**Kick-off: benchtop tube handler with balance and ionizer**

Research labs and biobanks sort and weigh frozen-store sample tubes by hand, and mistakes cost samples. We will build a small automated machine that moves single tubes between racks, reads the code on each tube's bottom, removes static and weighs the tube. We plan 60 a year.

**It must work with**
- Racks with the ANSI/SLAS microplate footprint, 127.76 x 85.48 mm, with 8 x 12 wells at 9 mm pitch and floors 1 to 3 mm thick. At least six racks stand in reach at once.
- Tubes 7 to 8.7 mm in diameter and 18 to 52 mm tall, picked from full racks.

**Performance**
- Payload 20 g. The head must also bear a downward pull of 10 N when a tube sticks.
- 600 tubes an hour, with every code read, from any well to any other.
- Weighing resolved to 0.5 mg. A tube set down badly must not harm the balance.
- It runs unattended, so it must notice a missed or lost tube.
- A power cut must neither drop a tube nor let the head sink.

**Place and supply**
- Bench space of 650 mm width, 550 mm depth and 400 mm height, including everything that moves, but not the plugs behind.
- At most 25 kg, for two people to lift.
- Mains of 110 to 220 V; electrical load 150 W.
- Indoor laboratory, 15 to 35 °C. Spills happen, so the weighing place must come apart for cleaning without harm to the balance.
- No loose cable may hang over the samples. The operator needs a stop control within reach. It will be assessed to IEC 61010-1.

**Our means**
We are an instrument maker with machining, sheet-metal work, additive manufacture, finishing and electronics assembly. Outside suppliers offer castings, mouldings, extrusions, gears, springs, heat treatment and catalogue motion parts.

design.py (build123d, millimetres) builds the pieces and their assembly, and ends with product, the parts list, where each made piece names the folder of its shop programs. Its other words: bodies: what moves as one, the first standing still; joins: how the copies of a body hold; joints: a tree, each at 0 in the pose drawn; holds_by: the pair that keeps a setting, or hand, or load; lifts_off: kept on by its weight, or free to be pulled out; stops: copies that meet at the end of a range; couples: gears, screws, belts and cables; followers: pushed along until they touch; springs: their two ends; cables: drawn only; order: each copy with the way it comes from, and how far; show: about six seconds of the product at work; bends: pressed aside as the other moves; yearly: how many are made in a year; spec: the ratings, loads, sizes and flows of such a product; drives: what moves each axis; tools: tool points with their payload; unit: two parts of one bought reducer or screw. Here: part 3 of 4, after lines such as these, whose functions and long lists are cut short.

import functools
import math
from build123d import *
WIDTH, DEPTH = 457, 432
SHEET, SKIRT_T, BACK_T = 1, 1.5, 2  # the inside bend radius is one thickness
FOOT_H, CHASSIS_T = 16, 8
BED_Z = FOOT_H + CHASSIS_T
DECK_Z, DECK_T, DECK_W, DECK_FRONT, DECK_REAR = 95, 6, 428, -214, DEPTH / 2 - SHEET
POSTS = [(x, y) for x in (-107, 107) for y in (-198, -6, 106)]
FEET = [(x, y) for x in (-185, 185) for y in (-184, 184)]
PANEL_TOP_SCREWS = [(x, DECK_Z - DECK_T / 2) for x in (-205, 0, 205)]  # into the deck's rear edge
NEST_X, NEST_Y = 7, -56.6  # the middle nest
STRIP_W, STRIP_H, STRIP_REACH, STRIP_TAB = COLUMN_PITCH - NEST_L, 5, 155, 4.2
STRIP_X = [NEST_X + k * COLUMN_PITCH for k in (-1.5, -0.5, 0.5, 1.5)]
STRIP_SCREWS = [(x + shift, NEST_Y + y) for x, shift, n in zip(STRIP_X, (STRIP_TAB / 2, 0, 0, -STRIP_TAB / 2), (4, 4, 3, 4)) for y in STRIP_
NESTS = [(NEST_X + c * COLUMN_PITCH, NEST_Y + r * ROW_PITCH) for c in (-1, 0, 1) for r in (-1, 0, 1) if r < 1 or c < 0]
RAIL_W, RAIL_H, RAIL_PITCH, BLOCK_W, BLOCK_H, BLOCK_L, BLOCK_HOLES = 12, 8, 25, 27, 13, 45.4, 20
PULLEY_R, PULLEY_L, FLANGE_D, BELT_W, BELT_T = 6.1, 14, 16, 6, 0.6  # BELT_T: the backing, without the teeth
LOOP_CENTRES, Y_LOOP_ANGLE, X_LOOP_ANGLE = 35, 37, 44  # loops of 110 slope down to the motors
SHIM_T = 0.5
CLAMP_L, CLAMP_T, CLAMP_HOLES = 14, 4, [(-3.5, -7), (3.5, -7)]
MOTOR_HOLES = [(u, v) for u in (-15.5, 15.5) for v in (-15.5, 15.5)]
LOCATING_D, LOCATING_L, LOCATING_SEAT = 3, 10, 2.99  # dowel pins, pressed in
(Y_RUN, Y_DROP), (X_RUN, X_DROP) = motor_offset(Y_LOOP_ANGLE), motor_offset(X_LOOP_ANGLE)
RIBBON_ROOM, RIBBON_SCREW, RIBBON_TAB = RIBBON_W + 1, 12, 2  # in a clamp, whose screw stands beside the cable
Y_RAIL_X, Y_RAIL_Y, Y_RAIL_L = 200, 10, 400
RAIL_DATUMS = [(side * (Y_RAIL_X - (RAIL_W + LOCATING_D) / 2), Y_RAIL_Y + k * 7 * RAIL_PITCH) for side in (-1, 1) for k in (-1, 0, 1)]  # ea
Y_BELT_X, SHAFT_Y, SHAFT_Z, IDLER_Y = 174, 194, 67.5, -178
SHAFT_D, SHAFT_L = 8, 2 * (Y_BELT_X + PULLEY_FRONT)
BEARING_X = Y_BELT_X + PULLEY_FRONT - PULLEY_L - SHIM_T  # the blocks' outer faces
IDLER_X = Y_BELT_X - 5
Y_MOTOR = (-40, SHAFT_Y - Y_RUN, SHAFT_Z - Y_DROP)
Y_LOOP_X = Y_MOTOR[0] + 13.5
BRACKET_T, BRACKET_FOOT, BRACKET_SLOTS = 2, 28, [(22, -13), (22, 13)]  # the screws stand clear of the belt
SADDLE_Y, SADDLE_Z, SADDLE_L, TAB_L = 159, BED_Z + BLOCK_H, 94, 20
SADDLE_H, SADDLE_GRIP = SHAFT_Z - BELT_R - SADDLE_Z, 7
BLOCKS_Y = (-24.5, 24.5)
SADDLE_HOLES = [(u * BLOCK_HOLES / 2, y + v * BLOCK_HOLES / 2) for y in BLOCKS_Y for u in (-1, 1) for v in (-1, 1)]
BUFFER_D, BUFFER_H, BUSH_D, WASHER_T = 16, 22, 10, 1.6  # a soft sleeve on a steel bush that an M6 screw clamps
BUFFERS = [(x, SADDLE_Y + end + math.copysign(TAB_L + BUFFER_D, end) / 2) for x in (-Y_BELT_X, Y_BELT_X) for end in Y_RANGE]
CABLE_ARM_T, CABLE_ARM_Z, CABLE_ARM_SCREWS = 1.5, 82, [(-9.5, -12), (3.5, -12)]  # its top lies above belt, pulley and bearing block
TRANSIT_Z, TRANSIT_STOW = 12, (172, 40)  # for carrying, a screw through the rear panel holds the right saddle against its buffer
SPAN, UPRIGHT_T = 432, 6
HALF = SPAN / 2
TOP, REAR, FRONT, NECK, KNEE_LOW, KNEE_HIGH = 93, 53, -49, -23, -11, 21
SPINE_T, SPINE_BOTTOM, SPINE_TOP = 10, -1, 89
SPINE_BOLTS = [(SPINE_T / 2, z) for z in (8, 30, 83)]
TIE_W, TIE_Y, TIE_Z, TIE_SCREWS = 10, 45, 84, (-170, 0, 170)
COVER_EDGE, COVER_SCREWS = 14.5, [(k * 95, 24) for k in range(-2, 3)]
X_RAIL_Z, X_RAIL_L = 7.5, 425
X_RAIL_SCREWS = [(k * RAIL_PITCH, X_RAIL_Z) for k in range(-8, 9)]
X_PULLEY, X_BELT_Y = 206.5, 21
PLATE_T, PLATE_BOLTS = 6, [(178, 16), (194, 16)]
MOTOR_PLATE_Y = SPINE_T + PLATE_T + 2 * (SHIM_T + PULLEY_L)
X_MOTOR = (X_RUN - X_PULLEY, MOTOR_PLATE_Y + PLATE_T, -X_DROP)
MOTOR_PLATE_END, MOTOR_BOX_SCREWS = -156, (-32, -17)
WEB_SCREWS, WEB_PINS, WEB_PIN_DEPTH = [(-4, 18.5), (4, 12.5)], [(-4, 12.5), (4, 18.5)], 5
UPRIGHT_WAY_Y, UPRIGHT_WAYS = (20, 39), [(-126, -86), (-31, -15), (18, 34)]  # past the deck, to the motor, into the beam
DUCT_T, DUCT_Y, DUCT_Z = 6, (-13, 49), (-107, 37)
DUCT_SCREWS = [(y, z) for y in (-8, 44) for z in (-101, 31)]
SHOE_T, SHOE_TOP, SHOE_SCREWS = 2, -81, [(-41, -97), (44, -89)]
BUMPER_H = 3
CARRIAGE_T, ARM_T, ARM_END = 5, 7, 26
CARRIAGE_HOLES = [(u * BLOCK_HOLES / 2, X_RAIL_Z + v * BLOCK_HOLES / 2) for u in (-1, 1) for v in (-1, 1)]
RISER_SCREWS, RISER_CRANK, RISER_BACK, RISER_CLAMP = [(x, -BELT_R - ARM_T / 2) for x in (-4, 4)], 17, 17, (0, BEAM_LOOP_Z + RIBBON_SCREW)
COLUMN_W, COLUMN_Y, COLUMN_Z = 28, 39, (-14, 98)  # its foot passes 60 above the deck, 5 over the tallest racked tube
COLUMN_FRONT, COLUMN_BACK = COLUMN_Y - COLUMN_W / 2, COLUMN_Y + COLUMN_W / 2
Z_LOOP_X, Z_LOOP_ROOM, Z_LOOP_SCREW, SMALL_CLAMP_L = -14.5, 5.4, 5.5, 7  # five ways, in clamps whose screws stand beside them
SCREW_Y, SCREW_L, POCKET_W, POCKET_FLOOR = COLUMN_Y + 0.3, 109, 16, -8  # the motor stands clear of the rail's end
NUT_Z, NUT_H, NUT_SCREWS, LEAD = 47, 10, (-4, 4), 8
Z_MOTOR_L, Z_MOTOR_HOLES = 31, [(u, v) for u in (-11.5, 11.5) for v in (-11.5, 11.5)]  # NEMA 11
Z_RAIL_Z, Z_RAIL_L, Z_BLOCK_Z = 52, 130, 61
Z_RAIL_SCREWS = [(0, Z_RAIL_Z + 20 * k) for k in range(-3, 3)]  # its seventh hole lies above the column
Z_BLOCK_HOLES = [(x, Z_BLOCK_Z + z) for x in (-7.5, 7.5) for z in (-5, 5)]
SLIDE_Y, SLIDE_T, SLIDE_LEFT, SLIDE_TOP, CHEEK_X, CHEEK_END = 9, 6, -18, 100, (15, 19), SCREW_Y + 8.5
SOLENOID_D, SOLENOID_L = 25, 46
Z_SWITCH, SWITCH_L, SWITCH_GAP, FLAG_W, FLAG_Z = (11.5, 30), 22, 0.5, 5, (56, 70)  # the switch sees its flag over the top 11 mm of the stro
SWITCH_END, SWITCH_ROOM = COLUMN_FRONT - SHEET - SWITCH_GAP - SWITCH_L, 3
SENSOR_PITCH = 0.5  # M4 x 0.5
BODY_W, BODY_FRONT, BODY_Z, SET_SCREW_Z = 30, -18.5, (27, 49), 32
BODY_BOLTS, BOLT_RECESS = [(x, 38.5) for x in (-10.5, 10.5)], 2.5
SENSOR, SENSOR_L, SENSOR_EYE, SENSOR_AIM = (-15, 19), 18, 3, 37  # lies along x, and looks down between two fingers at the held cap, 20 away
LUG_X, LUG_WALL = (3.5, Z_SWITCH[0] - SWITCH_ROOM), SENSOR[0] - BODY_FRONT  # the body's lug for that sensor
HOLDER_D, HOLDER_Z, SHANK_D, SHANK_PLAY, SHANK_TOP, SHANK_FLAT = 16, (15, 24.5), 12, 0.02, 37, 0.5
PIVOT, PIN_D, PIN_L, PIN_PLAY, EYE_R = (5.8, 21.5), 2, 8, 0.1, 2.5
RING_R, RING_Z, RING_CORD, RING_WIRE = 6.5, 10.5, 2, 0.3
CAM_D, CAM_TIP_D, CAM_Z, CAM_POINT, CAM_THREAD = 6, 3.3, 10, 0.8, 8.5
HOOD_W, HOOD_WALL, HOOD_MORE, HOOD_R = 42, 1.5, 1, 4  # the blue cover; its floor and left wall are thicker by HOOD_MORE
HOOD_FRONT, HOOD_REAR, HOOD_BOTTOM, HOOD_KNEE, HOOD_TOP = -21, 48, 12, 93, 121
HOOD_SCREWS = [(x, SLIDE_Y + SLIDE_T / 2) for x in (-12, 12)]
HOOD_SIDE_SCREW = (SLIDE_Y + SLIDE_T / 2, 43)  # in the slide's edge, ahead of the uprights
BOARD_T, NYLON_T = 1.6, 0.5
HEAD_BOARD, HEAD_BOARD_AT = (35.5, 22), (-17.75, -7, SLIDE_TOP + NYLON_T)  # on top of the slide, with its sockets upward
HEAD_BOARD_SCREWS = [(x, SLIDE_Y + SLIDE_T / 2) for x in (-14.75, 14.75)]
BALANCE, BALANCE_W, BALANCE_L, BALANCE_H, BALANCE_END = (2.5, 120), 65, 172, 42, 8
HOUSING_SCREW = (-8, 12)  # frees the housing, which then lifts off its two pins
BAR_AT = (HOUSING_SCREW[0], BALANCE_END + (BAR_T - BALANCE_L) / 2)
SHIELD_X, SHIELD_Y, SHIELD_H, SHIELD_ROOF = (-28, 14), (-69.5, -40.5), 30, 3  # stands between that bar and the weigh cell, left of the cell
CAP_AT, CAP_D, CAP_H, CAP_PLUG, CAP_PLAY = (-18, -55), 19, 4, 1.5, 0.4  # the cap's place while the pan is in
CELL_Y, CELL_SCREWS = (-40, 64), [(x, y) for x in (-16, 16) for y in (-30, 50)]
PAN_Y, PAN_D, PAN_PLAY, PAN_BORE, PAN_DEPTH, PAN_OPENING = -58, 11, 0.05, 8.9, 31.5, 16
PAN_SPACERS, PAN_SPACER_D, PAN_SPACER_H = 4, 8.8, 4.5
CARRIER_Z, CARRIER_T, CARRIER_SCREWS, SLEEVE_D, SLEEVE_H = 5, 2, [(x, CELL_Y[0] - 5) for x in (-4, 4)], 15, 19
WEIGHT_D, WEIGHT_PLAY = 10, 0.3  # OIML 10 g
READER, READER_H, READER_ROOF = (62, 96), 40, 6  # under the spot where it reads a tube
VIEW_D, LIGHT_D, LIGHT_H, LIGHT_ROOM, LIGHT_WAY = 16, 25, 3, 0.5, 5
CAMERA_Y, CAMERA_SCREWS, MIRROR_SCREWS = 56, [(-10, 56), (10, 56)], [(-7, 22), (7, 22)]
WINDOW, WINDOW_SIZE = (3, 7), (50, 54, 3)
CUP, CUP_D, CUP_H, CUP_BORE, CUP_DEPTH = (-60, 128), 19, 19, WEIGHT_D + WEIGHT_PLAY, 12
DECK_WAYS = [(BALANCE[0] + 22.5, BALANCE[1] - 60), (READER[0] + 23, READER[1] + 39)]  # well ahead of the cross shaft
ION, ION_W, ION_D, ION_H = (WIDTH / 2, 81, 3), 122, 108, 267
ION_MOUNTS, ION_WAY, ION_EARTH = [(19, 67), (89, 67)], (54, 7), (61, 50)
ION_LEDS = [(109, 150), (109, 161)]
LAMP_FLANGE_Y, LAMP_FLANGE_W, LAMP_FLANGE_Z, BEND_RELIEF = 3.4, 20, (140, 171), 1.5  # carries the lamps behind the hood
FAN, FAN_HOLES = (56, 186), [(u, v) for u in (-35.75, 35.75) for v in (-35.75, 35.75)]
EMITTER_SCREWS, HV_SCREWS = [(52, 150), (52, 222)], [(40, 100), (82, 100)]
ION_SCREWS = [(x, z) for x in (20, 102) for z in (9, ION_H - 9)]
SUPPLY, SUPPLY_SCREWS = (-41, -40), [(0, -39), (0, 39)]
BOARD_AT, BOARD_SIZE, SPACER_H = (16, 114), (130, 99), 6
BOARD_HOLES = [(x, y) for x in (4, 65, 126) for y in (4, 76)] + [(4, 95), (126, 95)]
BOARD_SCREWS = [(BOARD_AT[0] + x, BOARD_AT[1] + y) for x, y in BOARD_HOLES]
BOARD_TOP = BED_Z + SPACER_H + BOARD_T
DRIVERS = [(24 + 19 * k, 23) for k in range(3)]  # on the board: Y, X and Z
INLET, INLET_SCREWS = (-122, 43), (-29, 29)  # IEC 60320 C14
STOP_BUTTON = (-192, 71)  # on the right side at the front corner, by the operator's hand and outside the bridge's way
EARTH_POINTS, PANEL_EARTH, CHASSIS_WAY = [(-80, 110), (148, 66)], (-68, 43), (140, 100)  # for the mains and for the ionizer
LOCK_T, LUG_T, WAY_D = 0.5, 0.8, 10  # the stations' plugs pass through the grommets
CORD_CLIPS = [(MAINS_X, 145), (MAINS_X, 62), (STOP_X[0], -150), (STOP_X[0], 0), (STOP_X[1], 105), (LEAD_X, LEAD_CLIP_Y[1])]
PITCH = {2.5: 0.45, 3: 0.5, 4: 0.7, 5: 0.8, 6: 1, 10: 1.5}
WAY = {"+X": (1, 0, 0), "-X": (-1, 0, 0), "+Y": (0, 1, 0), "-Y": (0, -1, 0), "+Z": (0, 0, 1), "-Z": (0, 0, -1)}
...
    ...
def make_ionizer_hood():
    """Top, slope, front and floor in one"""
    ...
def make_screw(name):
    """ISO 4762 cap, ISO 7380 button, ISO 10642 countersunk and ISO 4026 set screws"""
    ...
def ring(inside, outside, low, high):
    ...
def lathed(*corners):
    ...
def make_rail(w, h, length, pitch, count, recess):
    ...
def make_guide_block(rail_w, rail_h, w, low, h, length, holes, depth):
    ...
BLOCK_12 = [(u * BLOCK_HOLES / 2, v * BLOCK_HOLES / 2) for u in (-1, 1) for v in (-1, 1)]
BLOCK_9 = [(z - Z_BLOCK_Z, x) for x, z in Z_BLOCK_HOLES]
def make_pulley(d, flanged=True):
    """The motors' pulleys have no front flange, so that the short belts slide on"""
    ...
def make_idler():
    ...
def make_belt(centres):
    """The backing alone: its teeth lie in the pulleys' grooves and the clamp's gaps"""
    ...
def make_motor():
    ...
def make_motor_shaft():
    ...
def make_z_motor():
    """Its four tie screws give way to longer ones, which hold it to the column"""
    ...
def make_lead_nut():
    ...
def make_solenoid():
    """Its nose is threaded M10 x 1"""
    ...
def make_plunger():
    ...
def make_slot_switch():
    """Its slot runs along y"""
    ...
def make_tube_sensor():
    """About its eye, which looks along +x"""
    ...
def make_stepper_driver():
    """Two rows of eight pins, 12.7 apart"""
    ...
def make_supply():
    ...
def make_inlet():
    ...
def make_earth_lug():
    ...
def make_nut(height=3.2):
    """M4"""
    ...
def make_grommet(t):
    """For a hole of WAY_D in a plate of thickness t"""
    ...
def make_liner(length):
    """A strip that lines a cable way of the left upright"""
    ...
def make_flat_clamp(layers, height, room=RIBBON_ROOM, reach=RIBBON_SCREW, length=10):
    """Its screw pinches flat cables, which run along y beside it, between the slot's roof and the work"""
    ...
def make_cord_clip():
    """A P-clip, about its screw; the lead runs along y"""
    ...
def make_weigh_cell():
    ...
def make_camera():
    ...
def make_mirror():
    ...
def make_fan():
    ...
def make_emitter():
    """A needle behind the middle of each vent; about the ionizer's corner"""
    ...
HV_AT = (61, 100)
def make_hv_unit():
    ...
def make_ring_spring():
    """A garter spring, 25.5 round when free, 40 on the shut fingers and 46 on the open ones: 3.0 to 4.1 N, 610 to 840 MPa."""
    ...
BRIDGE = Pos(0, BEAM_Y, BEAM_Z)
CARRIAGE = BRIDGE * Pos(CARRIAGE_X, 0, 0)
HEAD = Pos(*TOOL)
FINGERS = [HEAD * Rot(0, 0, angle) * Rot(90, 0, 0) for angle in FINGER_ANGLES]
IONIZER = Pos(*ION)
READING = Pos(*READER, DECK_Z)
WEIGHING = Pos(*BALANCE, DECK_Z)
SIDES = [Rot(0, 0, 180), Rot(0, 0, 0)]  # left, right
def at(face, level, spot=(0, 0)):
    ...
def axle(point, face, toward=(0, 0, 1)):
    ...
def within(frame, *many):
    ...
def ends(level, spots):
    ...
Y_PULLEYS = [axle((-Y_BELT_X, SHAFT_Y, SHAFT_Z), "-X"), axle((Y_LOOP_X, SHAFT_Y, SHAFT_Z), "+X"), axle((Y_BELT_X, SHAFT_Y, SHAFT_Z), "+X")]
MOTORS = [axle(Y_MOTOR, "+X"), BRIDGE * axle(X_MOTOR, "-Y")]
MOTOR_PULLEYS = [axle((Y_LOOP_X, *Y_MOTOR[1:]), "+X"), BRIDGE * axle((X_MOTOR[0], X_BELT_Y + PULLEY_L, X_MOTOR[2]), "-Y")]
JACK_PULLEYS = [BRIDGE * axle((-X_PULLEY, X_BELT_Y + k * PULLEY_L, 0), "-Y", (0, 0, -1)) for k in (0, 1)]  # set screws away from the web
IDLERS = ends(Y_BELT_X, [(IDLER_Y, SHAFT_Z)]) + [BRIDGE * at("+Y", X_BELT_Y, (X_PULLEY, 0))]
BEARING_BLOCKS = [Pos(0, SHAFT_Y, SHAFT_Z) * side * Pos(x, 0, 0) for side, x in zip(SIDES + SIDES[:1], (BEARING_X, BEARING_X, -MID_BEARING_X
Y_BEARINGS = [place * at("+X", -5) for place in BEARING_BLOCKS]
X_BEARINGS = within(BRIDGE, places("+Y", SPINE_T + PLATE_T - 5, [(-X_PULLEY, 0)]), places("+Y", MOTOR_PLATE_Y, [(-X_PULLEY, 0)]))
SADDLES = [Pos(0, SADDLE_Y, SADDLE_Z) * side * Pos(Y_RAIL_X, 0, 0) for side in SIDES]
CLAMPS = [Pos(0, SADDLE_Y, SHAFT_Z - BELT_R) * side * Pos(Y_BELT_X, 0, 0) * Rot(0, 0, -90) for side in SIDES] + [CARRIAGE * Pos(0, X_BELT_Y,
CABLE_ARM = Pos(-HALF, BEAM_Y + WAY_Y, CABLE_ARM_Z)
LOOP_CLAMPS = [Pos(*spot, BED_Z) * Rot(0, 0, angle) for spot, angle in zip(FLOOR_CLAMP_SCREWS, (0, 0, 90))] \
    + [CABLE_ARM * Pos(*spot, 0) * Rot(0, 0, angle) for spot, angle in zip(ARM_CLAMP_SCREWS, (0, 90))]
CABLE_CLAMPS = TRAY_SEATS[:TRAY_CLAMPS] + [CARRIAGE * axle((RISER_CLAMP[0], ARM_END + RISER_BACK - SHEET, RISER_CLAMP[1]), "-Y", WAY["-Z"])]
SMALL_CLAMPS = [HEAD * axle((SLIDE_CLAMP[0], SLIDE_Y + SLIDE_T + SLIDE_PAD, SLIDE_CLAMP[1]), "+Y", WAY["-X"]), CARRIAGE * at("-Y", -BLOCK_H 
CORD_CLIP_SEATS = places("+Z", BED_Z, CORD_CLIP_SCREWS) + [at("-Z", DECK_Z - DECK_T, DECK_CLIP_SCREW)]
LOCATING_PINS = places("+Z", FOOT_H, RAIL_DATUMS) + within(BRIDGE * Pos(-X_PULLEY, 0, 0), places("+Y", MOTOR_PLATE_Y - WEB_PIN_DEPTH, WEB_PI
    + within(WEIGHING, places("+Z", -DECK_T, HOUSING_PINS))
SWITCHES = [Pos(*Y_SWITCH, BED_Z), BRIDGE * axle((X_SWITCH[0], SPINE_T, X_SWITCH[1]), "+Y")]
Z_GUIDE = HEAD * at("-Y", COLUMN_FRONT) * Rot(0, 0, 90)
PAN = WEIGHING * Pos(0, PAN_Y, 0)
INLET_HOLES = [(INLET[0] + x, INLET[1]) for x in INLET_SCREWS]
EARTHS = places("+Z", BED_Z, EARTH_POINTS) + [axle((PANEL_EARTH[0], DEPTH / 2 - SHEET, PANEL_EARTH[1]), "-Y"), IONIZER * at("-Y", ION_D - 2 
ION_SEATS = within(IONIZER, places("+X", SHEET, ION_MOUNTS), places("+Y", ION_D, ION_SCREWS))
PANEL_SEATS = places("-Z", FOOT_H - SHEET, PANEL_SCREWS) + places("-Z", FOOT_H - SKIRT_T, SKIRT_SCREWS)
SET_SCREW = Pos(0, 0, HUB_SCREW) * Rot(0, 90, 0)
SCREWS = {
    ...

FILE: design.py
    "Bearing block screw": ("ISO4762 M4x16", places("-Z", FOOT_H, BEARING_BLOCK_SCREWS)),
    "Cross shaft set screw": ("ISO4026 M3x4", [s * SET_SCREW * Pos(0, 0, SHAFT_D / 2 - FLAT_DEPTH + 4) for s in Y_PULLEYS]),
    "Pulley set screw": ("ISO4026 M3x5", [s * SET_SCREW * Pos(0, 0, JACK_D / 2 - FLAT_DEPTH + 5) for s in MOTOR_PULLEYS + JACK_PULLEYS]),
    "Y motor screw": ("ISO4762 M3x6", within(MOTORS[0], places("+Z", BRACKET_T, MOTOR_HOLES))),
    "Bracket screw": ("ISO4762 M4x8", places("+Z", BED_Z + BRACKET_T, BRACKET_SCREWS)),
    "Idler bracket screw": ("ISO4762 M4x12", places("+Z", BED_Z + 6, IDLER_SCREWS)),
    "Y idler screw": ("ISO7380 M5x20", [s * Pos(0, 0, 6) for s in IDLERS[:2]]),
    "X idler screw": ("ISO7380 M5x16", [IDLERS[2] * Pos(0, 0, 6)]),
    "Saddle screw": ("ISO4762 M3x10", [s * h for s in SADDLES for h in places("+Z", SADDLE_GRIP, SADDLE_HOLES)]),
    "Clamp screw": ("ISO4762 M3x10", [s * h for s in CLAMPS for h in places("+Z", CLAMP_T, CLAMP_HOLES)]),
    "Upright screw": ("ISO10642 M4x16", within(BRIDGE, ends(HALF + UPRIGHT_T, UPRIGHT_BOLTS))),
    "Spine screw": ("ISO10642 M4x16", within(BRIDGE, ends(HALF + UPRIGHT_T, SPINE_BOLTS))),
    "Tie bar screw": ("ISO10642 M3x12", within(BRIDGE, ends(HALF + UPRIGHT_T, [(TIE_Y, TIE_Z)]))),
    "Motor plate screw": ("ISO4762 M3x12", within(BRIDGE * Pos(-X_PULLEY, 0, 0), places("+Y", X_MOTOR[1], WEB_SCREWS))),
    "X rail screw": ("ISO4762 M3x10", within(BRIDGE, places("-Y", -3.5, X_RAIL_SCREWS))),
    "Plate screw": ("ISO4762 M4x14", within(BRIDGE, places("+Y", SPINE_T + PLATE_T, both_sides(PLATE_BOLTS)))),
    "X motor screw": ("ISO4762 M3x10", within(MOTORS[1], places("+Z", PLATE_T, MOTOR_HOLES))),
    "Motor box screw": ("ISO7380 M3x6", within(BRIDGE, places("+X", MOTOR_PLATE_END + SHEET, [(MOTOR_PLATE_Y + PLATE_T / 2, z) for z in MOTOR_BOX_SCREWS]))),
    "Cover screw": ("ISO7380 M3x6", within(BRIDGE, places("-Y", -SHEET, COVER_SCREWS))),
    "Back screw": ("ISO7380 M3x8", within(BRIDGE, places("+Y", REAR, [(x, TIE_Z) for x in TIE_SCREWS]))),
    "Duct screw": ("ISO10642 M3x10", within(BRIDGE, places("-X", -HALF - UPRIGHT_T - DUCT_T, DUCT_SCREWS))),
    "Shoe screw": ("ISO7380 M3x6", within(BRIDGE, places("+X", SHOE_T - HALF, SHOE_SCREWS), places("-X", HALF - SHOE_T, SHOE_SCREWS))),
    "Carriage screw": ("ISO10642 M3x8", within(CARRIAGE, places("-Y", -BLOCK_H - CARRIAGE_T, CARRIAGE_HOLES))),
    "Riser screw": ("ISO7380 M3x6", within(CARRIAGE, places("+Y", ARM_END + SHEET, RISER_SCREWS))),
    "Column screw": ("ISO4762 M4x10", within(CARRIAGE, places("+Y", -BLOCK_H, CARRIAGE_BOLTS))),
    "Z rail screw": ("ISO4762 M3x8", within(HEAD, places("-Y", COLUMN_FRONT - 3, Z_RAIL_SCREWS))),
    "Z motor screw": ("ISO4762 M2.5x35", within(HEAD, places("+Z", COLUMN_Z[1] + Z_MOTOR_L, moved(Z_MOTOR_HOLES, (0, SCREW_Y))))),
    "Slide screw": ("ISO10642 M3x5", within(HEAD, places("-Y", SOLENOID_D / 2, Z_BLOCK_HOLES))),
    "Nut screw": ("ISO10642 M3x10", within(HEAD, places("+X", CHEEK_X[1], CHEEK_SCREWS))),
    "Gripper screw": ("ISO4762 M3x30", within(HEAD, places("-Y", BODY_FRONT + BOLT_RECESS, BODY_BOLTS))),
    "Holder set screw": ("ISO4026 M3x8", within(HEAD, places("-X", SHANK_FLAT - SHANK_D / 2 - 8, [(0, SET_SCREW_Z)]))),
    "Head board screw": ("ISO7380 M3x8", within(HEAD, places("+Z", HEAD_BOARD_AT[2] + BOARD_T, HEAD_BOARD_SCREWS))),
    "Head cover screw": ("ISO7380 M3x8", within(HEAD, places("-Z", HOOD_BOTTOM, HOOD_SCREWS))),
    "Cheek screw": ("ISO7380 M3x6", within(HEAD, places("+X", HOOD_W / 2, [HOOD_SIDE_SCREW]))),
    "Board screw": ("ISO7380 M3x12", places("+Z", BOARD_TOP, BOARD_SCREWS)),
    "Inlet screw": ("ISO7380 M3x6", places("+Y", DEPTH / 2 + 2.5, INLET_HOLES)),
    "Panel top screw": ("ISO7380 M3x6", places("+Y", DEPTH / 2, PANEL_TOP_SCREWS)),
    "Panel screw": ("ISO7380 M3x6", [s * Pos(0, 0, LOCK_T) for s in PANEL_SEATS]),
    "Deck screw": ("ISO10642 M4x12", places("+Z", DECK_Z, POSTS)),
    "Strip screw": ("ISO10642 M3x10", places("+Z", DECK_Z + STRIP_H, STRIP_SCREWS)),
    "Station screw": ("ISO7380 M3x12", places("-Z", DECK_Z - DECK_T, CELL_MOUNTS + STATION_SCREWS)),
    "Mirror screw": ("ISO7380 M3x6", within(READING, places("+Z", SHEET, MIRROR_SCREWS))),
    "Housing screw": ("ISO7380 M3x14", within(WEIGHING, places("-Y", -BALANCE_L / 2, [HOUSING_SCREW]))),
    "Carrier screw": ("ISO7380 M3x6", within(WEIGHING, places("+Z", CARRIER_Z + CARRIER_T, CARRIER_SCREWS))),
    "Fan screw": ("ISO7380 M4x30", within(IONIZER, places("+X", ION_W, moved(FAN_HOLES, FAN)))),
    "Emitter screw": ("ISO7380 M3x8", within(IONIZER, places("-X", 0, EMITTER_SCREWS))),
    "HV screw": ("ISO7380 M3x8", within(IONIZER, places("+Y", ION_D - SHEET, HV_SCREWS))),
    "Ionizer screw": ("ISO4762 M3x5", [s * Pos(0, 0, LOCK_T) for s in ION_SEATS[:2]]),
    "Hood screw": ("ISO7380 M3x6", [s * Pos(0, 0, LOCK_T) for s in ION_SEATS[2:]]),
}
CLINCH_NUTS = places("-Y", DEPTH / 2 - SHEET, INLET_HOLES + [TRANSIT_STOW]) + within(IONIZER, places("-X", -SKIRT_T, ION_MOUNTS), places("-Y", ION_D - 2 * SHEET, ION_SCREWS)) \
    + within(CABLE_ARM, places("-Z", -CABLE_ARM_T, ARM_CLAMP_SCREWS)) + [CARRIAGE * at("+Y", ARM_END + RISER_BACK, RISER_CLAMP)]


def each(where, part):
    return [place * part for place in where]


def screws(name):
    return each(SCREWS[name][1], make_screw(SCREWS[name][0]))


if __name__ == "__main__":
    guide_block = make_guide_block(RAIL_W, RAIL_H, BLOCK_W, 3, BLOCK_H, BLOCK_L, BLOCK_12, 3.5)
    assembly = Compound(children=[
        Pos(0, 0, BED_Z) * make_chassis(),  # Chassis-1
        *each(places("+Z", 0, FEET), lathed((0, 0), (10.5, 0), (12.5, FOOT_H), (2.5, FOOT_H), (2.5, FOOT_H + 7), (0, FOOT_H + 7))),  # Foot
        *each(places("+Z", BED_Z, POSTS), make_post()),  # Post
        *each(LOCATING_PINS, lathed((0, 0), (LOCATING_D / 2, 0), (LOCATING_D / 2, LOCATING_L), (0, LOCATING_L))),  # Locating pin
        Pos(0, 0, FOOT_H - SKIRT_T) * make_skirt(),  # Skirt-1
        Pos(0, DEPTH / 2, 0) * make_rear_panel(),  # Rear panel-1
        Pos(0, 0, DECK_Z) * make_deck(),  # Deck-1
        *each([Pos(STRIP_X[0], NEST_Y, DECK_Z), Pos(STRIP_X[3], NEST_Y, DECK_Z) * Rot(0, 0, 180)], make_edge_strip()),  # Edge strip
        Pos(STRIP_X[1], NEST_Y, DECK_Z) * make_long_strip(),  # Long strip-1
        Pos(STRIP_X[2], NEST_Y, DECK_Z) * make_short_strip(),  # Short strip-1
        *each(places("+Z", DECK_Z, NESTS), make_place_label()),  # Place label

        *each([Pos(x, Y_RAIL_Y, BED_Z) * Rot(0, 0, 90) for x in (-Y_RAIL_X, Y_RAIL_X)], make_rail(RAIL_W, RAIL_H, Y_RAIL_L, RAIL_PITCH, 16, 4.5)),  # Y rail
        *each([Pos(x, SADDLE_Y + y, BED_Z) * Rot(0, 0, 90) for x in (-Y_RAIL_X, Y_RAIL_X) for y in BLOCKS_Y], guide_block),  # Y block
        *each(places("+Z", BED_Z, BUFFERS), ring(BUSH_D, BUFFER_D, 0, BUFFER_H)),  # Buffer
        *each(places("+Z", BED_Z, BUFFERS), ring(6.4, BUSH_D, 0, BUFFER_H)),  # Buffer bush
        *each(places("+Z", BED_Z + BUFFER_H, BUFFERS), ring(6.4, 12, 0, WASHER_T)),  # Buffer washer
        *each(SADDLES, make_saddle()),  # Saddle
        *each(CLAMPS, make_belt_clamp()),  # Belt clamp
        CABLE_ARM * make_cable_arm(),  # Cable arm-1
        *each(BEARING_BLOCKS, make_bearing_block()),  # Bearing block
        *each(Y_BEARINGS, ring(11, 16, 0, 5)),  # Y bearing outer
        *each(Y_BEARINGS, ring(8, 10.6, 0, 5)),  # Y bearing inner
        *each(ends(BEARING_X, [(SHAFT_Y, SHAFT_Z)]), ring(8.05, 10.5, 0, SHIM_T)),  # Y shim
        Pos(0, SHAFT_Y, SHAFT_Z) * make_cross_shaft(),  # Cross shaft-1
        *each(Y_PULLEYS, make_pulley(SHAFT_D)),  # Shaft pulley
        *each(JACK_PULLEYS, make_pulley(JACK_D)),  # Pulley
        *each(MOTOR_PULLEYS, make_pulley(JACK_D, flanged=False)),  # Motor pulley
        *each([Pos(0, IDLER_Y, BED_Z) * side * Pos(IDLER_X, 0, 0) for side in SIDES], make_idler_bracket()),  # Idler bracket
        *each(IDLERS, make_idler()),  # Idler
        *each(IDLERS, ring(5.05, 8, -5, 6)),  # Idler sleeve
        Pos(*Y_MOTOR) * make_y_motor_bracket(),  # Y motor bracket-1
        *each(MOTORS, make_motor()),  # Motor
        *each(MOTORS, make_motor_shaft()),  # Motor shaft
        *each([axle((x, SHAFT_Y, SHAFT_Z), "+X", (0, -1, 0)) for x in (-Y_BELT_X, Y_BELT_X)], make_belt(SHAFT_Y - IDLER_Y)),  # Y belt
        *each([axle((Y_LOOP_X, SHAFT_Y, SHAFT_Z), "+X", (0, -Y_RUN, -Y_DROP)), BRIDGE * axle((-X_PULLEY, X_BELT_Y + PULLEY_L, 0), "+Y", (X_RUN, 0, -X_DROP))], make_belt(LOOP_CENTRES)),  # Loop belt
        *each(SWITCHES, make_slot_switch()),  # Home switch

        BRIDGE * Pos(-HALF, 0, 0) * make_left_upright(),  # Left upright-1
        BRIDGE * Pos(HALF, 0, 0) * make_right_upright(),  # Right upright-1
        *each(within(BRIDGE, ends(HALF - 6, UPRIGHT_DOWELS)), lathed((0, 0), (2.5, 0), (2.5, 12), (0, 12))),  # Dowel
        *each([BRIDGE * Pos(x, 0, 0) for x in (-HALF, HALF - SHOE_T)], make_shoe_plate()),  # Shoe plate
        BRIDGE * Pos(-HALF - UPRIGHT_T, 0, 0) * make_duct(),  # Duct-1
        BRIDGE * make_spine(),  # Spine-1
        BRIDGE * make_cable_tray(),  # Cable tray-1
        BRIDGE * Pos(0, TIE_Y, TIE_Z) * make_tie_bar(),  # Tie bar-1
        BRIDGE * make_beam_cover(),  # Beam cover-1
        BRIDGE * make_beam_back(),  # Beam back-1
        BRIDGE * at("-Y", 0, (0, X_RAIL_Z)) * make_rail(RAIL_W, RAIL_H, X_RAIL_L, RAIL_PITCH, 17, 4.5),  # X rail-1
        CARRIAGE * at("-Y", 0, (0, X_RAIL_Z)) * guide_block,  # X block-1
        *each(within(BRIDGE, ends(HALF, [(-8.5, X_RAIL_Z)])), lathed((0, 0), (4, 0), (3.3, -BUMPER_H), (0, -BUMPER_H))),  # Bumper
        BRIDGE * Pos(-X_PULLEY, SPINE_T, 0) * make_jack_plate(),  # Jack plate-1
        BRIDGE * Pos(X_PULLEY, SPINE_T, 0) * make_idler_plate(),  # Idler plate-1
        BRIDGE * Pos(-X_PULLEY, MOTOR_PLATE_Y, 0) * make_x_motor_plate(),  # X motor plate-1
        BRIDGE * Pos(-X_PULLEY, JACK_Y, 0) * Rot(0, 0, 90) * Rot(180, 0, 0) * make_jack_shaft(),  # Jack shaft-1
        *each(X_BEARINGS, ring(7.2, 11, 0, 5)),  # X bearing outer
        *each(X_BEARINGS, ring(5, 6.9, 0, 5)),  # X bearing inner
        X_BEARINGS[0] * ring(5.05, 6.8, 5, 5 + SHIM_T),  # X shim-1
        BRIDGE * axle((-X_PULLEY, X_BELT_Y, 0), "+Y", (1, 0, 0)) * make_belt(2 * X_PULLEY),  # X belt-1
        BRIDGE * Pos(-HALF, 0, 0) * make_motor_box(),  # Motor box-1

        CARRIAGE * make_carriage(),  # Carriage-1
        CARRIAGE * Pos(0, ARM_END, 0) * make_riser(),  # Riser-1
        HEAD * make_column(),  # Column-1
        Z_GUIDE * Pos(Z_RAIL_Z, 0, 0) * make_rail(9, 6.5, Z_RAIL_L, 20, 7, 3.5),  # Z rail-1
        Z_GUIDE * Pos(Z_BLOCK_Z, 0, 0) * make_guide_block(9, 6.5, 20, 2, 10, 29, BLOCK_9, 3),  # Z block-1
        HEAD * Pos(0, SCREW_Y, COLUMN_Z[1]) * make_z_motor(),  # Z motor-1
        HEAD * Pos(0, SCREW_Y, COLUMN_Z[1]) * lathed((0, -SCREW_L), (3, -SCREW_L), (3, 15), (0, 15)),  # Lead screw-1
        HEAD * Pos(0, SCREW_Y, NUT_Z) * make_lead_nut(),  # Lead nut-1
        HEAD * make_z_slide(),  # Z slide-1

        HEAD * at("+Y", SWITCH_END, Z_SWITCH) * lathed((0, 0), (2, 0), (2, SWITCH_L), (0, SWITCH_L)),  # Z switch-1
        HEAD * Pos(Z_SWITCH[0], COLUMN_FRONT, 0) * make_home_flag(),  # Home flag-1
        HEAD * make_gripper_body(),  # Gripper body-1
        HEAD * make_finger_holder(),  # Finger holder-1
        *each(FINGERS, make_finger()),  # Finger
        *each([place * Pos(*PIVOT, -PIN_L / 2) for place in FINGERS], lathed((0, 0), (PIN_D / 2, 0), (PIN_D / 2, PIN_L), (0, PIN_L))),  # Finger pin
        HEAD * Pos(0, 0, RING_Z) * make_ring_spring(),  # Ring spring-1
        HEAD * Pos(0, 0, CAM_Z) * make_cam(),  # Cam-1
        HEAD * Pos(0, 0, BODY_Z[1]) * make_solenoid(),  # Solenoid-1
        HEAD * Pos(0, 0, BODY_Z[1]) * make_plunger(),  # Plunger-1
        HEAD * Pos(0, *SENSOR) * Rot(SENSOR_AIM, 0, 0) * axle((0, 0, 0), "+X", WAY["-Z"]) * make_tube_sensor(),  # Tube sensor-1
        *each([HEAD * at("+Y", SLIDE_Y + SLIDE_T, Z_SWITCH), HEAD * at("+X", LUG_X[1], SENSOR)], make_nut(2)),  # Sensor nut
        HEAD * Pos(*HEAD_BOARD_AT) * make_head_board(),  # Head board-1
        *each(within(HEAD, places("+Z", SLIDE_TOP, HEAD_BOARD_SCREWS)), ring(3.2, 7, 0, NYLON_T)),  # Nylon washer
        HEAD * make_head_cover(),  # Head cover-1

        WEIGHING * make_balance_housing(),  # Balance housing-1
        WEIGHING * make_weigh_cell(),  # Weigh cell-1
        WEIGHING * Pos(*BAR_AT, 0) * make_housing_bar(),  # Housing bar-1
        WEIGHING * make_balance_shield(),  # Balance shield-1
        WEIGHING * Pos(*CAP_AT, SHIELD_H) * make_shield_cap(),  # Shield cap-1
        PAN * Pos(0, 0, CARRIER_Z) * make_pan_carrier(),  # Pan carrier-1
        PAN * Pos(0, 0, CARRIER_Z + SLEEVE_H) * make_pan_spring(),  # Pan spring-1
        PAN * make_weigh_pan(),  # Weigh pan-1
        *each([PAN * Pos(0, 0, BALANCE_H - PAN_DEPTH + k * PAN_SPACER_H) for k in range(PAN_SPACERS)], make_pan_spacer()),  # Pan spacer
        READING * make_reader_housing(),  # Reader housing-1
        READING * Pos(*WINDOW, READER_H) * make_reader_window(),  # Reader window-1
        READING * make_mirror_bracket(),  # Mirror bracket-1
        READING * Pos(0, 0, MIRROR_Z) * Rot(-45, 0, 0) * make_mirror(),  # Mirror-1
        READING * Pos(0, CAMERA_Y, 0) * make_camera(),  # Camera-1
        READING * Pos(0, 0, READER_H - LIGHT_ROOM - LIGHT_H) * ring(VIEW_D, LIGHT_D, 0, LIGHT_H),  # Ring light-1
        Pos(*CUP, DECK_Z) * make_weight_cup(),  # Weight cup-1
        Pos(*CUP, DECK_Z + CUP_H - CUP_DEPTH) * lathed((0, 0), (WEIGHT_D / 2, 0), (WEIGHT_D / 2, 14), (3, 14.5), (3, 16), (4.5, 16.5), (4.5, 18), (0, 18)),  # Check weight-1

        IONIZER * make_ionizer_body(),  # Ionizer body-1
        IONIZER * make_ionizer_hood(),  # Ionizer hood-1
        *each(within(IONIZER, places("+Z", 0, [(x, y) for x in (14, ION_W - 14) for y in (14, ION_D - 14)])), lathed((0, 0), (4, 0), (3.3, -BUMPER_H), (0, -BUMPER_H))),  # Ionizer foot
        IONIZER * at("-X", ION_W - SHEET, FAN) * make_fan(),  # Fan-1
        *each(within(IONIZER, places("-X", ION_W - SHEET - 25, moved(FAN_HOLES, FAN))), make_nut()),  # Fan nut
        IONIZER * make_emitter(),  # Emitter-1
        IONIZER * at("-Y", ION_D - 2 * SHEET, HV_AT) * make_hv_unit(),  # HV unit-1
        *each(within(IONIZER, places("-Y", LAMP_FLANGE_Y, ION_LEDS)), lathed((0, -10), (1.9, -10), (1.9, -4), (2.35, -1.1), (1.9, -1.1), (1.9, 0), (2.6, 0), (2.6, 0.8), (1, 2), (0, 2))),  # Lamp
        IONIZER * at("+X", 0, ION_WAY) * lathed((2.5, -1.5), (4.8, -1.5), (4.8, 0), (3.5, 0), (3.5, SHEET), (4.8, SHEET), (4.8, 2.5), (2.5, 2.5)),  # Grommet-1

        *each(places("-Z", DECK_Z, DECK_WAYS), make_grommet(DECK_T)),  # Plate grommet
        Pos(*CHASSIS_WAY, FOOT_H) * make_grommet(CHASSIS_T),  # Chassis grommet-1
        BRIDGE * Pos(-HALF, 0, UPRIGHT_WAYS[0][0]) * make_liner(UPRIGHT_WAYS[0][1] - UPRIGHT_WAYS[0][0]),  # Long liner-1
        *each([BRIDGE * Pos(-HALF, 0, low) for low, _ in UPRIGHT_WAYS[1:]], make_liner(UPRIGHT_WAYS[1][1] - UPRIGHT_WAYS[1][0])),  # Liner
        *each(LOOP_CLAMPS, make_flat_clamp(2, 3.5)),  # Loop clamp
        *each(CABLE_CLAMPS, make_flat_clamp(1, 3)),  # Cable clamp
        *each(SMALL_CLAMPS, make_flat_clamp(1, RIBBON_TAB, Z_LOOP_ROOM, Z_LOOP_SCREW, SMALL_CLAMP_L)),  # Small clamp
        *each(CORD_CLIP_SEATS, make_cord_clip()),  # Cord clip

        Pos(*SUPPLY, BED_Z) * make_supply(),  # Supply-1
        at("+Y", DEPTH / 2, INLET) * make_inlet(),  # Inlet-1
        at("+X", WIDTH / 2, STOP_BUTTON) * lathed((0, -26), (7.2, -26), (7.2, -10), (8, -10), (8, 0), (11, 0), (11, 4), (7, 4), (7, 10), (15, 10), (15, 15), (8, 18), (0, 18)),  # Stop button-1
        at("-X", WIDTH / 2 - SKIRT_T, STOP_BUTTON) * ring(16, 21, 0, 4),  # Stop button nut-1
        *each(PANEL_SEATS + ION_SEATS, ring(3.2, 6, 0, LOCK_T)),  # Panel washer
        *each(EARTHS, ring(4.3, 8, 0, LOCK_T)),  # Toothed washer
        *each([e * Pos(0, 0, LOCK_T) for e in EARTHS], make_earth_lug()),  # Earth lug
        *each([e * Pos(0, 0, LOCK_T + LUG_T) for e in EARTHS[2:]], make_nut()),  # Earth nut
        Pos(*BOARD_AT, BED_Z + SPACER_H) * make_controller(),  # Controller-1
        *each(places("+Z", BOARD_TOP, moved(DRIVERS[:2], BOARD_AT)), make_stepper_driver()),  # Stepper driver
        *each(places("+Z", BED_Z, BOARD_SCREWS), ring(3.2, 6, 0, SPACER_H)),  # Spacer
        *each(CLINCH_NUTS, lathed((1.5, -0.9), (2.1, -0.9), (2.1, 0), (3.15, 0), (3.15, 1.5), (1.5, 1.5))),  # Clinch nut

        *screws("Y rail screw"),  # Y rail screw
        *screws("Post screw"),  # Post screw
        *screws("Buffer screw"),  # Buffer screw
        *screws("Supply screw"),  # Supply screw
        *screws("Earth screw"),  # Earth screw
        *screws("Panel earth screw"),  # Panel earth screw
        *screws("Loop clamp screw"),  # Loop clamp screw
        *screws("Cord clip screw"),  # Cord clip screw
        *screws("Tray screw"),  # Tray screw
        *screws("Cable clamp screw"),  # Cable clamp screw
        *screws("Cable arm screw"),  # Cable arm screw
        *screws("Transit screw"),  # Transit screw
        *screws("Switch screw"),  # Switch screw
        *screws("Bearing block screw"),  # Bearing block screw
        *screws("Cross shaft set screw"),  # Cross shaft set screw
        *screws("Pulley set screw"),  # Pulley set screw
        *screws("Y motor screw"),  # Y motor screw
        *screws("Bracket screw"),  # Bracket screw
        *screws("Idler bracket screw"),  # Idler bracket screw
        *screws("Y idler screw"),  # Y idler screw
        *screws("X idler screw"),  # X idler screw
        *screws("Saddle screw"),  # Saddle screw
        *screws("Clamp screw"),  # Clamp screw
        *screws("Upright screw"),  # Upright screw
        *screws("Spine screw"),  # Spine screw
        *screws("Tie bar screw"),  # Tie bar screw
        *screws("Motor plate screw"),  # Motor plate screw
        *screws("X rail screw"),  # X rail screw
        *screws("Plate screw"),  # Plate screw
        *screws("X motor screw"),  # X motor screw
        *screws("Motor box screw"),  # Motor box screw
        *screws("Cover screw"),  # Cover screw
        *screws("Back screw"),  # Back screw
        *screws("Duct screw"),  # Duct screw
        *screws("Shoe screw"),  # Shoe screw
        *screws("Carriage screw"),  # Carriage screw
        *screws("Riser screw"),  # Riser screw
        *screws("Column screw"),  # Column screw
        *screws("Z rail screw"),  # Z rail screw
        *screws("Z motor screw"),  # Z motor screw
        *screws("Slide screw"),  # Slide screw
        *screws("Nut screw"),  # Nut screw
        *screws("Gripper screw"),  # Gripper screw
        *screws("Holder set screw"),  # Holder set screw
        *screws("Head board screw"),  # Head board screw
        *screws("Head cover screw"),  # Head cover screw
        *screws("Cheek screw"),  # Cheek screw
        *screws("Board screw"),  # Board screw
        *screws("Inlet screw"),  # Inlet screw
        *screws("Panel screw"),  # Panel screw
        *screws("Panel top screw"),  # Panel top screw
        *screws("Deck screw"),  # Deck screw
        *screws("Strip screw"),  # Strip screw
        *screws("Station screw"),  # Station screw
        *screws("Mirror screw"),  # Mirror screw
        *screws("Housing screw"),  # Housing screw
        *screws("Carrier screw"),  # Carrier screw
        *screws("Fan screw"),  # Fan screw
        *screws("Emitter screw"),  # Emitter screw
        *screws("HV screw"),  # HV screw
        *screws("Ionizer screw"),  # Ionizer screw
        *screws("Hood screw"),  # Hood screw
    ])


# ================================================================ The product
def copies(name, numbers=None):
    """Copies by number; all of them, for a screw."""
    numbers = numbers or len(SCREWS[name][1])
    return [f"{name}-{k}" for k in (range(1, numbers + 1) if isinstance(numbers, int) else numbers)]


def first(*names):
    return [name + "-1" for name in names]


def all_of(*names):
    return [copy for name in names for copy in copies(name)]


def point(frame, *xyz):
    return list((frame * Pos(*xyz)).position)


def made(name, material, finish, **more):
    return {name: {"folder": name.lower().replace(" ", "_"), "material": material, "finish": finish, **more}}


def bought(name, what, finish, material, grams, *threads):
    return {name: {"bought": what, "finish": finish, "material": material, "grams": grams, "threads": [t for some in threads for t in some]}}


def thread(male, d, face, level, spots, length, pitch=None):
    """Threads that run `length` into the face."""
    return [{"male": male, "d": d, "pitch": pitch or PITCH[d], "from": point(s, 0, 0, 0), "to": point(s, 0, 0, -length)} for s in places(face, level, spots)]


ALU, ALU_SHEET, STEEL_SHEET, STAINLESS, ACETAL = "aluminium 6061-T6", "aluminium 5052-H32", "steel DC01", "stainless steel 303", "acetal (POM)"
HARD_STAINLESS, SPRING_WIRE = "stainless steel 420", "stainless steel 304"
WHITE, BLACK, MIDDLE = "#e6e6e1 paint", "#1c1d1f paint", [(0, 0)]
STEPPER = "stepper motor NEMA 17, 42 x 38, 0.4 N m, 1.2 A, 24 V, with 200 line encoder"
Z_ACTUATOR = "stepper motor NEMA 11, 0.07 N m, 0.7 A, 24 V, with encoder, lead screw 6 x 8 and preloaded nut of 8 mN m drag"
SOLENOID = "tubular push solenoid 25 x 46, 22 ohm, 24 V, 7 W continuous, 17 N at 3 mm on a 22 W pulse, with return spring of 1.5 to 2.5 N"
IDLER = "GT2 idler, 20 teeth, with ball bearings, bore 5"
GUIDE_12, GUIDE_9 = "linear guide MGN12H", "linear guide MGN9C"

PIECES = {}
for name in ("Chassis", "Post", "Saddle", "Belt clamp", "Bearing block", "Idler bracket", "Spine", "Tie bar", "Jack plate", "Idler plate", "X motor plate",
             "Carriage", "Z slide", "Gripper body", "Finger holder", "Weigh pan", "Pan spacer", "Pan carrier", "Housing bar", "Balance shield", "Shield cap", "Edge strip", "Long strip", "Short strip"):
    PIECES |= made(name, ALU, "aluminium")
for name in ("Left upright", "Right upright", "Duct", "Column"):
    PIECES |= made(name, ALU, WHITE)
for name in ("Skirt", "Rear panel", "Ionizer body", "Ionizer hood"):
    PIECES |= made(name, STEEL_SHEET, WHITE)
for name in ("Y motor bracket", "Cable arm", "Riser", "Mirror bracket", "Home flag"):
    PIECES |= made(name, STEEL_SHEET, "zinc steel")
for name in ("Balance housing", "Reader housing", "Weight cup"):
    PIECES |= made(name, ALU, BLACK)
for name in ("Cross shaft", "Jack shaft"):
    PIECES |= made(name, STAINLESS, "stainless steel")
for piece in (
    made("Deck", ALU, "#2e2f31 paint"), made("Beam cover", ALU_SHEET, WHITE), made("Beam back", ALU_SHEET, WHITE),
    made("Motor box", ALU_SHEET, WHITE), made("Shoe plate", ALU_SHEET, "aluminium"), made("Cable tray", ALU_SHEET, "aluminium"), made("Pan spring", SPRING_WIRE, "stainless steel"),
    made("Place label", "PET", "white plastic"), made("Reader window", "acrylic", "#39467e plastic"), made("Head cover", "PA12", "#101c55 paint"),
    made("Finger", HARD_STAINLESS, "blackened steel"), made("Cam", HARD_STAINLESS, "stainless steel"),
    made("Controller", "FR4", "green plastic"), made("Head board", "FR4", "green plastic"),
    bought("Foot", "rubber foot 25 x 16 with M5 stud", "black rubber", "rubber", 14, thread(True, 5, "+Z", FOOT_H + 7, MIDDLE, 7)),
    bought("Y rail", GUIDE_12, "steel", "steel", 260), bought("X rail", GUIDE_12, "blackened steel", "steel", 276), bought("Z rail", GUIDE_9, "steel", "steel", 50),
    bought("Y block", GUIDE_12, "steel", "steel", 54, thread(False, 3, "+Z", BLOCK_H, BLOCK_12, 3.5)),
    bought("X block", GUIDE_12, "steel", "steel", 54, thread(False, 3, "+Z", BLOCK_H, BLOCK_12, 3.5)),
    bought("Z block", GUIDE_9, "steel", "steel", 16, thread(False, 3, "+Z", 10, BLOCK_9, 3)),
    bought("Buffer", "polyurethane sleeve 10 x 16 x 22", "black rubber", "TPU", 3), bought("Buffer bush", "steel spacer 6.4 x 10 x 22", "zinc steel", "steel", 8),
    bought("Y shim", "shim ring 8 x 10.5 x 0.5", "steel", "steel", 0.2), bought("X shim", "shim ring 5 x 6.8 x 0.5", "steel", "steel", 0.06),
    bought("Shaft pulley", "GT2 pulley, 20 teeth, bore 8", "aluminium", "aluminium", 5, thread(False, 3, "+X", FLANGE_D / 2, [(0, HUB_SCREW)], 4)),
    bought("Pulley", "GT2 pulley, 20 teeth, bore 5", "aluminium", "aluminium", 6, thread(False, 3, "+X", FLANGE_D / 2, [(0, HUB_SCREW)], 5.5)),
    bought("Motor pulley", "GT2 pulley, 20 teeth, bore 5, one flange", "aluminium", "aluminium", 6, thread(False, 3, "+X", FLANGE_D / 2, [(0, HUB_SCREW)], 5.5)),
    bought("Idler", IDLER, "aluminium", "aluminium", 4), bought("Idler sleeve", IDLER, "steel", "steel", 2),
    bought("Motor", STEPPER, "black paint", "steel", 320, thread(False, 3, "+Z", 0, MOTOR_HOLES, 5)), bought("Motor shaft", STEPPER, "steel", "steel", 6),
    bought("Y belt", "GT2 timing belt 6 x 784", "black rubber", "rubber", 7), bought("Loop belt", "GT2 timing belt 6 x 110", "black rubber", "rubber", 1),
    bought("X belt", "GT2 polyurethane timing belt 6 x 866", "#b5442c plastic", "TPU", 8),
    bought("Home switch", "slotted optical switch 5 V, with leads", "black plastic", "PC", 3),
    bought("Z motor", Z_ACTUATOR, "aluminium", "steel", 115), bought("Lead screw", Z_ACTUATOR, "stainless steel", "stainless steel", 26),
    bought("Lead nut", Z_ACTUATOR, "black plastic", ACETAL, 5, thread(False, 3, "+X", CHEEK_X[0], [(y, NUT_H / 2) for y in NUT_SCREWS], 7)),
    bought("Z switch", "inductive sensor M4 x 22, range 0.8, 24 V, with lead", "stainless steel", "stainless steel", 3, thread(True, 4, "+Z", SWITCH_L, MIDDLE, SWITCH_L, SENSOR_PITCH)),
    bought("Tube sensor", "side-view diffuse optical sensor M4 x 18, range 30, spot 1.5, 24 V, with lead", "stainless steel", "stainless steel", 2,
           thread(True, 4, "+Z", SENSOR_L - SENSOR_EYE, MIDDLE, SENSOR_L - 2 * SENSOR_EYE, SENSOR_PITCH)),
    bought("Stepper driver", "DRV8825 stepper driver module with heat sink 9 x 9 x 12, 24 V, 1.5 A without a fan", "aluminium", "FR4", 4),
    bought("Solenoid", SOLENOID, "zinc steel", "steel", 140, thread(True, 10, "+Z", 0, MIDDLE, 6, 1)),
    bought("Plunger", SOLENOID, "steel", "steel", 24, thread(True, 3, "-Z", -14, MIDDLE, 7)),
    bought("Ring spring", "garter spring 2 x 0.3, 85 coils, free length 25.5, 0.18 N/mm, stainless", "stainless steel", "stainless spring steel 301", 0.26),
    bought("Weigh cell", "weigh cell 20 g x 0.1 mg, dead load to 20 g, safe to 5 N, 24 V 1.5 W, RS-232", "aluminium", "aluminium", 600,
           thread(False, 3, "-Z", 0, CELL_SCREWS, 7), thread(False, 3, "+Z", CARRIER_Z, CARRIER_SCREWS, 4)),
    bought("Mirror", "front surface mirror 22 x 22 x 1", "chrome", "glass", 1.2),
    bought("Camera", "USB camera 30 x 30 with M12 lens, 5 V 1 W", "black plastic", "aluminium", 40, thread(False, 3, "-Z", 0, moved(CAMERA_SCREWS, (0, -CAMERA_Y)), 7)),
    bought("Ring light", "blue LED ring light 25 mm, 24 V 0.5 W, self-adhesive", "white plastic", "PC", 3),
    bought("Check weight", "check weight 10 g", "stainless steel", "stainless steel", 10),
    bought("Fan", "fan 80 x 25, 24 V 2 W", "black plastic", "PBT-GF30", 80),
    bought("Emitter", "shockless ionizing needle cassette", "black plastic", "PC", 70, thread(False, 3, "-X", SHEET, EMITTER_SCREWS, 8)),
    bought("HV unit", "potted ionizer supply, 24 V 2 W to 4 kV, current limited, with earth lead", "black plastic", "PBT-GF30", 110, thread(False, 3, "-Z", 0, [(x - HV_AT[0], 0) for x, _ in HV_SCREWS], 8)),
    bought("Lamp", "snap-in panel indicator 4 mm, 24 V", "#22302a plastic", "PC", 1), bought("Grommet", "rubber grommet 5 x 7", "black rubber", "rubber", 0.3),
    bought("Plate grommet", "rubber grommet 8 x 10, for 6 mm", "black rubber", "rubber", 0.5), bought("Chassis grommet", "rubber grommet 8 x 10, for 8 mm", "black rubber", "rubber", 0.6),
    bought("Liner", "self-adhesive edge guard 6 x 0.8, 63 long", "black rubber", "rubber", 0.4), bought("Long liner", "self-adhesive edge guard 6 x 0.8, 111 long", "black rubber", "rubber", 0.6),
    bought("Loop clamp", "screw-down nylon clamp for flat cable, 15 x 1.7", "white plastic", "PA6", 0.7), bought("Cable clamp", "screw-down nylon clamp for flat cable, 15 x 0.85", "white plastic", "PA6", 0.6),
    bought("Small clamp", "screw-down nylon clamp for flat cable, 5.4 x 0.85", "white plastic", "PA6", 0.15), bought("Cord clip", "nylon P-clip for 5 mm cable", "white plastic", "PA6", 0.4),
    bought("Panel washer", "toothed lock washer DIN 6798 A 3.2", "zinc steel", "steel", 0.05),
    bought("Supply", "enclosed power supply 110-220 V to 24 V, 150 W, with terminal cover", "aluminium", "aluminium", 480, thread(False, 3, "-Z", 0, SUPPLY_SCREWS, 5)),
    bought("Inlet", "IEC C14 mains inlet 250 V with switch, fuse T2A and filter", "black plastic", "PA6", 60),
    bought("Stop button", "latching emergency stop switch 16 mm, 24 V 5 A", "red plastic", "PA6", 18, thread(True, 16, "+Z", 0, MIDDLE, 10, 1)),
    bought("Stop button nut", "ring nut M16 x 1", "black plastic", "PA6", 1, thread(False, 16, "+Z", 4, MIDDLE, 4, 1)),
    bought("Earth lug", "ring terminal M4", "tin", "copper", 1), bought("Toothed washer", "toothed lock washer DIN 6798 A 4.3", "zinc steel", "steel", 0.1),
    bought("Spacer", "spacer 3.2 x 6 x 6", "white plastic", "PA6", 0.2),
):
    PIECES |= piece
PIECES |= {name: {"bought": standard} for name, standard in {
    "Y bearing outer": "BEARING 688", "Y bearing inner": "BEARING 688", "X bearing outer": "BEARING 685", "X bearing inner": "BEARING 685", "Dowel": "ISO2338 5x12",
    "Bumper": "FOOT 8x3", "Ionizer foot": "FOOT 8x3", "Nylon washer": "NYLON M3", "Clinch nut": "CLINCH M3", "Earth nut": "ISO4032 M4", "Fan nut": "ISO4032 M4",
    "Sensor nut": "ISO4035 M4x0.5", "Buffer washer": "ISO7089 M6",
    "Finger pin": f"ISO2338 {PIN_D}x{PIN_L}", "Locating pin": f"ISO2338 {LOCATING_D}x{LOCATING_L}",
    **{name: standard for name, (standard, _) in SCREWS.items()}}.items()}
PIECES["Ring spring"]["flexible"] = True
for name in ("Deck", "Strip", "Housing", "Spine", "Tie bar", "Duct", "Shoe", "Cover", "Z rail", "Emitter"):  # the screws in view are bright
    PIECES[name + " screw"]["finish"] = "zinc steel"


def put(names, way="+Z", travel=60):
    return {"put": [names] if isinstance(names, str) else names, "from": WAY[way], "travel": travel}


def laid(names, how="threaded"):
    return {"put": names, "in_place": how}


def group(name, base, *steps):
    return {"group": name, "steps": [{"put": [base]}, *steps]}


def bearing(axis, k):
    return [f"{axis} bearing outer-{k}", f"{axis} bearing inner-{k}"]


def across(finger):
    """The way that a finger's pin lies."""
    return [round(c, 4) + 0.0 for c in Plane(finger).z_dir]


def pulley_steps(pulley, screw, way, travel, screw_way="+Z"):
    return [put(pulley, way, travel), put(screw, screw_way, 10)]


def shaft_pulley(k, way, travel):
    return pulley_steps(f"Shaft pulley-{k}", f"Cross shaft set screw-{k}", way, travel)


ION_WASHERS = copies("Panel washer", len(PANEL_SEATS + ION_SEATS))[len(PANEL_SEATS):]
# The belts are endless: each is hung on its shaft before the last bearing goes on, and at its step here it slides on to the motor's pulley or goes round its idler
# The slot screws are tightened after the belts are on. With the carriage slid clear, a straight driver reaches them beside or under the belts, and the X clamp's from above
# The flat cables are laid in the column's groove before it goes on. The ionizer is plugged in before the deck goes on, and the stations are plugged in and clipped while the deck stands 130 short of its place.
ORDER = [
    {"put": ["Chassis-1"]}, put(copies("Locating pin", len(RAIL_DATUMS))), put(copies("Foot", 4), "-Z"), put(copies("Y rail", 2)), put(copies("Y rail screw")),
    put(copies("Y block", (1, 3)), "+Y", 120), put(copies("Y block", (2, 4)), "+Y", 70),
    put(copies("Buffer bush", 4)), put(copies("Buffer", 4)), put(copies("Buffer washer", 4)), put(copies("Buffer screw")),
    put(copies("Post", 6)), put(copies("Post screw"), "-Z"),
    laid(["Chassis grommet-1"], "opened"), put(first("Supply", "Home switch") + copies("Toothed washer", 2) + copies("Loop clamp", 3) + copies("Cord clip", len(CORD_CLIPS))),
    put(copies("Earth lug", 2) + copies("Loop clamp screw", 3) + copies("Cord clip screw", len(CORD_CLIPS))), put(copies("Supply screw"), "-Z"), put(copies("Switch screw", 2) + copies("Earth screw")),
    put(copies("Spacer", len(BOARD_HOLES))), group("controller", "Controller-1", put(copies("Stepper driver", 2))), put("@controller"), put(copies("Board screw")),
    *[group(name, f"Bearing block-{k}", put(bearing("Y", k), way)) for k, name, way in ((1, "left bearing", "-X"), (2, "right bearing", "+X"), (3, "middle bearing", "-X"))],
    group("cross shaft", "Cross shaft-1", *shaft_pulley(2, "-X", 180), put("@middle bearing", "+X", 200), put("@left bearing", "-X"), put("@right bearing", "+X"),
          put("Y shim-1", "-X"), put("Y shim-2", "+X"), *shaft_pulley(1, "-X", 30), *shaft_pulley(3, "+X", 30)),
    put("@cross shaft"), put(copies("Bearing block screw"), "-Z"),
    group("Y motor", "Y motor bracket-1", put(first("Motor", "Motor shaft"), "-X"), put(copies("Y motor screw"), "+X"), *pulley_steps("Motor pulley-1", "Pulley set screw-1", "+X", 30)),
    {"put": ["@Y motor"], "path": [[0, -12, 0], [0, 0, 60]]}, laid(["Loop belt-1"]), put(copies("Bracket screw")),
    put(copies("Idler bracket", 2)), put(copies("Idler bracket screw")),
    put(first("Idler", "Idler sleeve"), "-X"), put("Y idler screw-1", "-X"), put(["Idler-2", "Idler sleeve-2"], "+X"), put("Y idler screw-2", "+X"),
    put(copies("Saddle", 2)), put(copies("Saddle screw")), laid(copies("Y belt", 2)),
    *[{"put": [f"Belt clamp-{k}"], "path": [[0, 0, 1.5], [x, 0, 0], [0, 0, 60]]} for k, x in ((1, 20), (2, -20))], put(copies("Clamp screw", 4)),

    group("column", "Column-1", put("Z rail-1", "-Y"), put(copies("Z rail screw") + ["Home flag-1"], "-Y"), put("Z block-1", "-Z", 100), put("Lead nut-1", "+X"),
          put(first("Z motor", "Lead screw"), "+Z", 120), put(copies("Z motor screw"))),
    group("slide", "Z slide-1", put(first("Z switch", "Small clamp"), "+Y"), put(first("Sensor nut", "Cable clamp screw"), "+Y")),
    group("fingers", "Finger holder-1", put(copies("Finger", 4), "-Z", 30),
          *[{"put": [f"Finger pin-{k}"], "from": across(place), "travel": 15} for k, place in enumerate(FINGERS, 1)], laid(["Ring spring-1"], "opened")),
    group("gripper", "Gripper body-1", put(first("Solenoid", "Plunger")), put("Cam-1", "-Z"), put("Tube sensor-1", "+X"), put("Sensor nut-2", "+X"),
          put("@fingers", "-Z"), put("Holder set screw-1", "-X")),
    group("jack plate", "Jack plate-1", put(bearing("X", 1), "+Y"), put(copies("Locating pin", (7, 8)), "+Y"), put("Jack shaft-1", "+Y"), put("X shim-1", "+Y"),
          *[step for k in (1, 2) for step in pulley_steps(f"Pulley-{k}", f"Pulley set screw-{k + 2}", "+Y", 50, "-Z")]),
    group("X motor", "X motor plate-1", put(bearing("X", 2), "-Y"), put(["Motor-2", "Motor shaft-2"], "+Y"), put(copies("X motor screw"), "-Y"),
          *pulley_steps("Motor pulley-2", "Pulley set screw-2", "-Y", 30)),
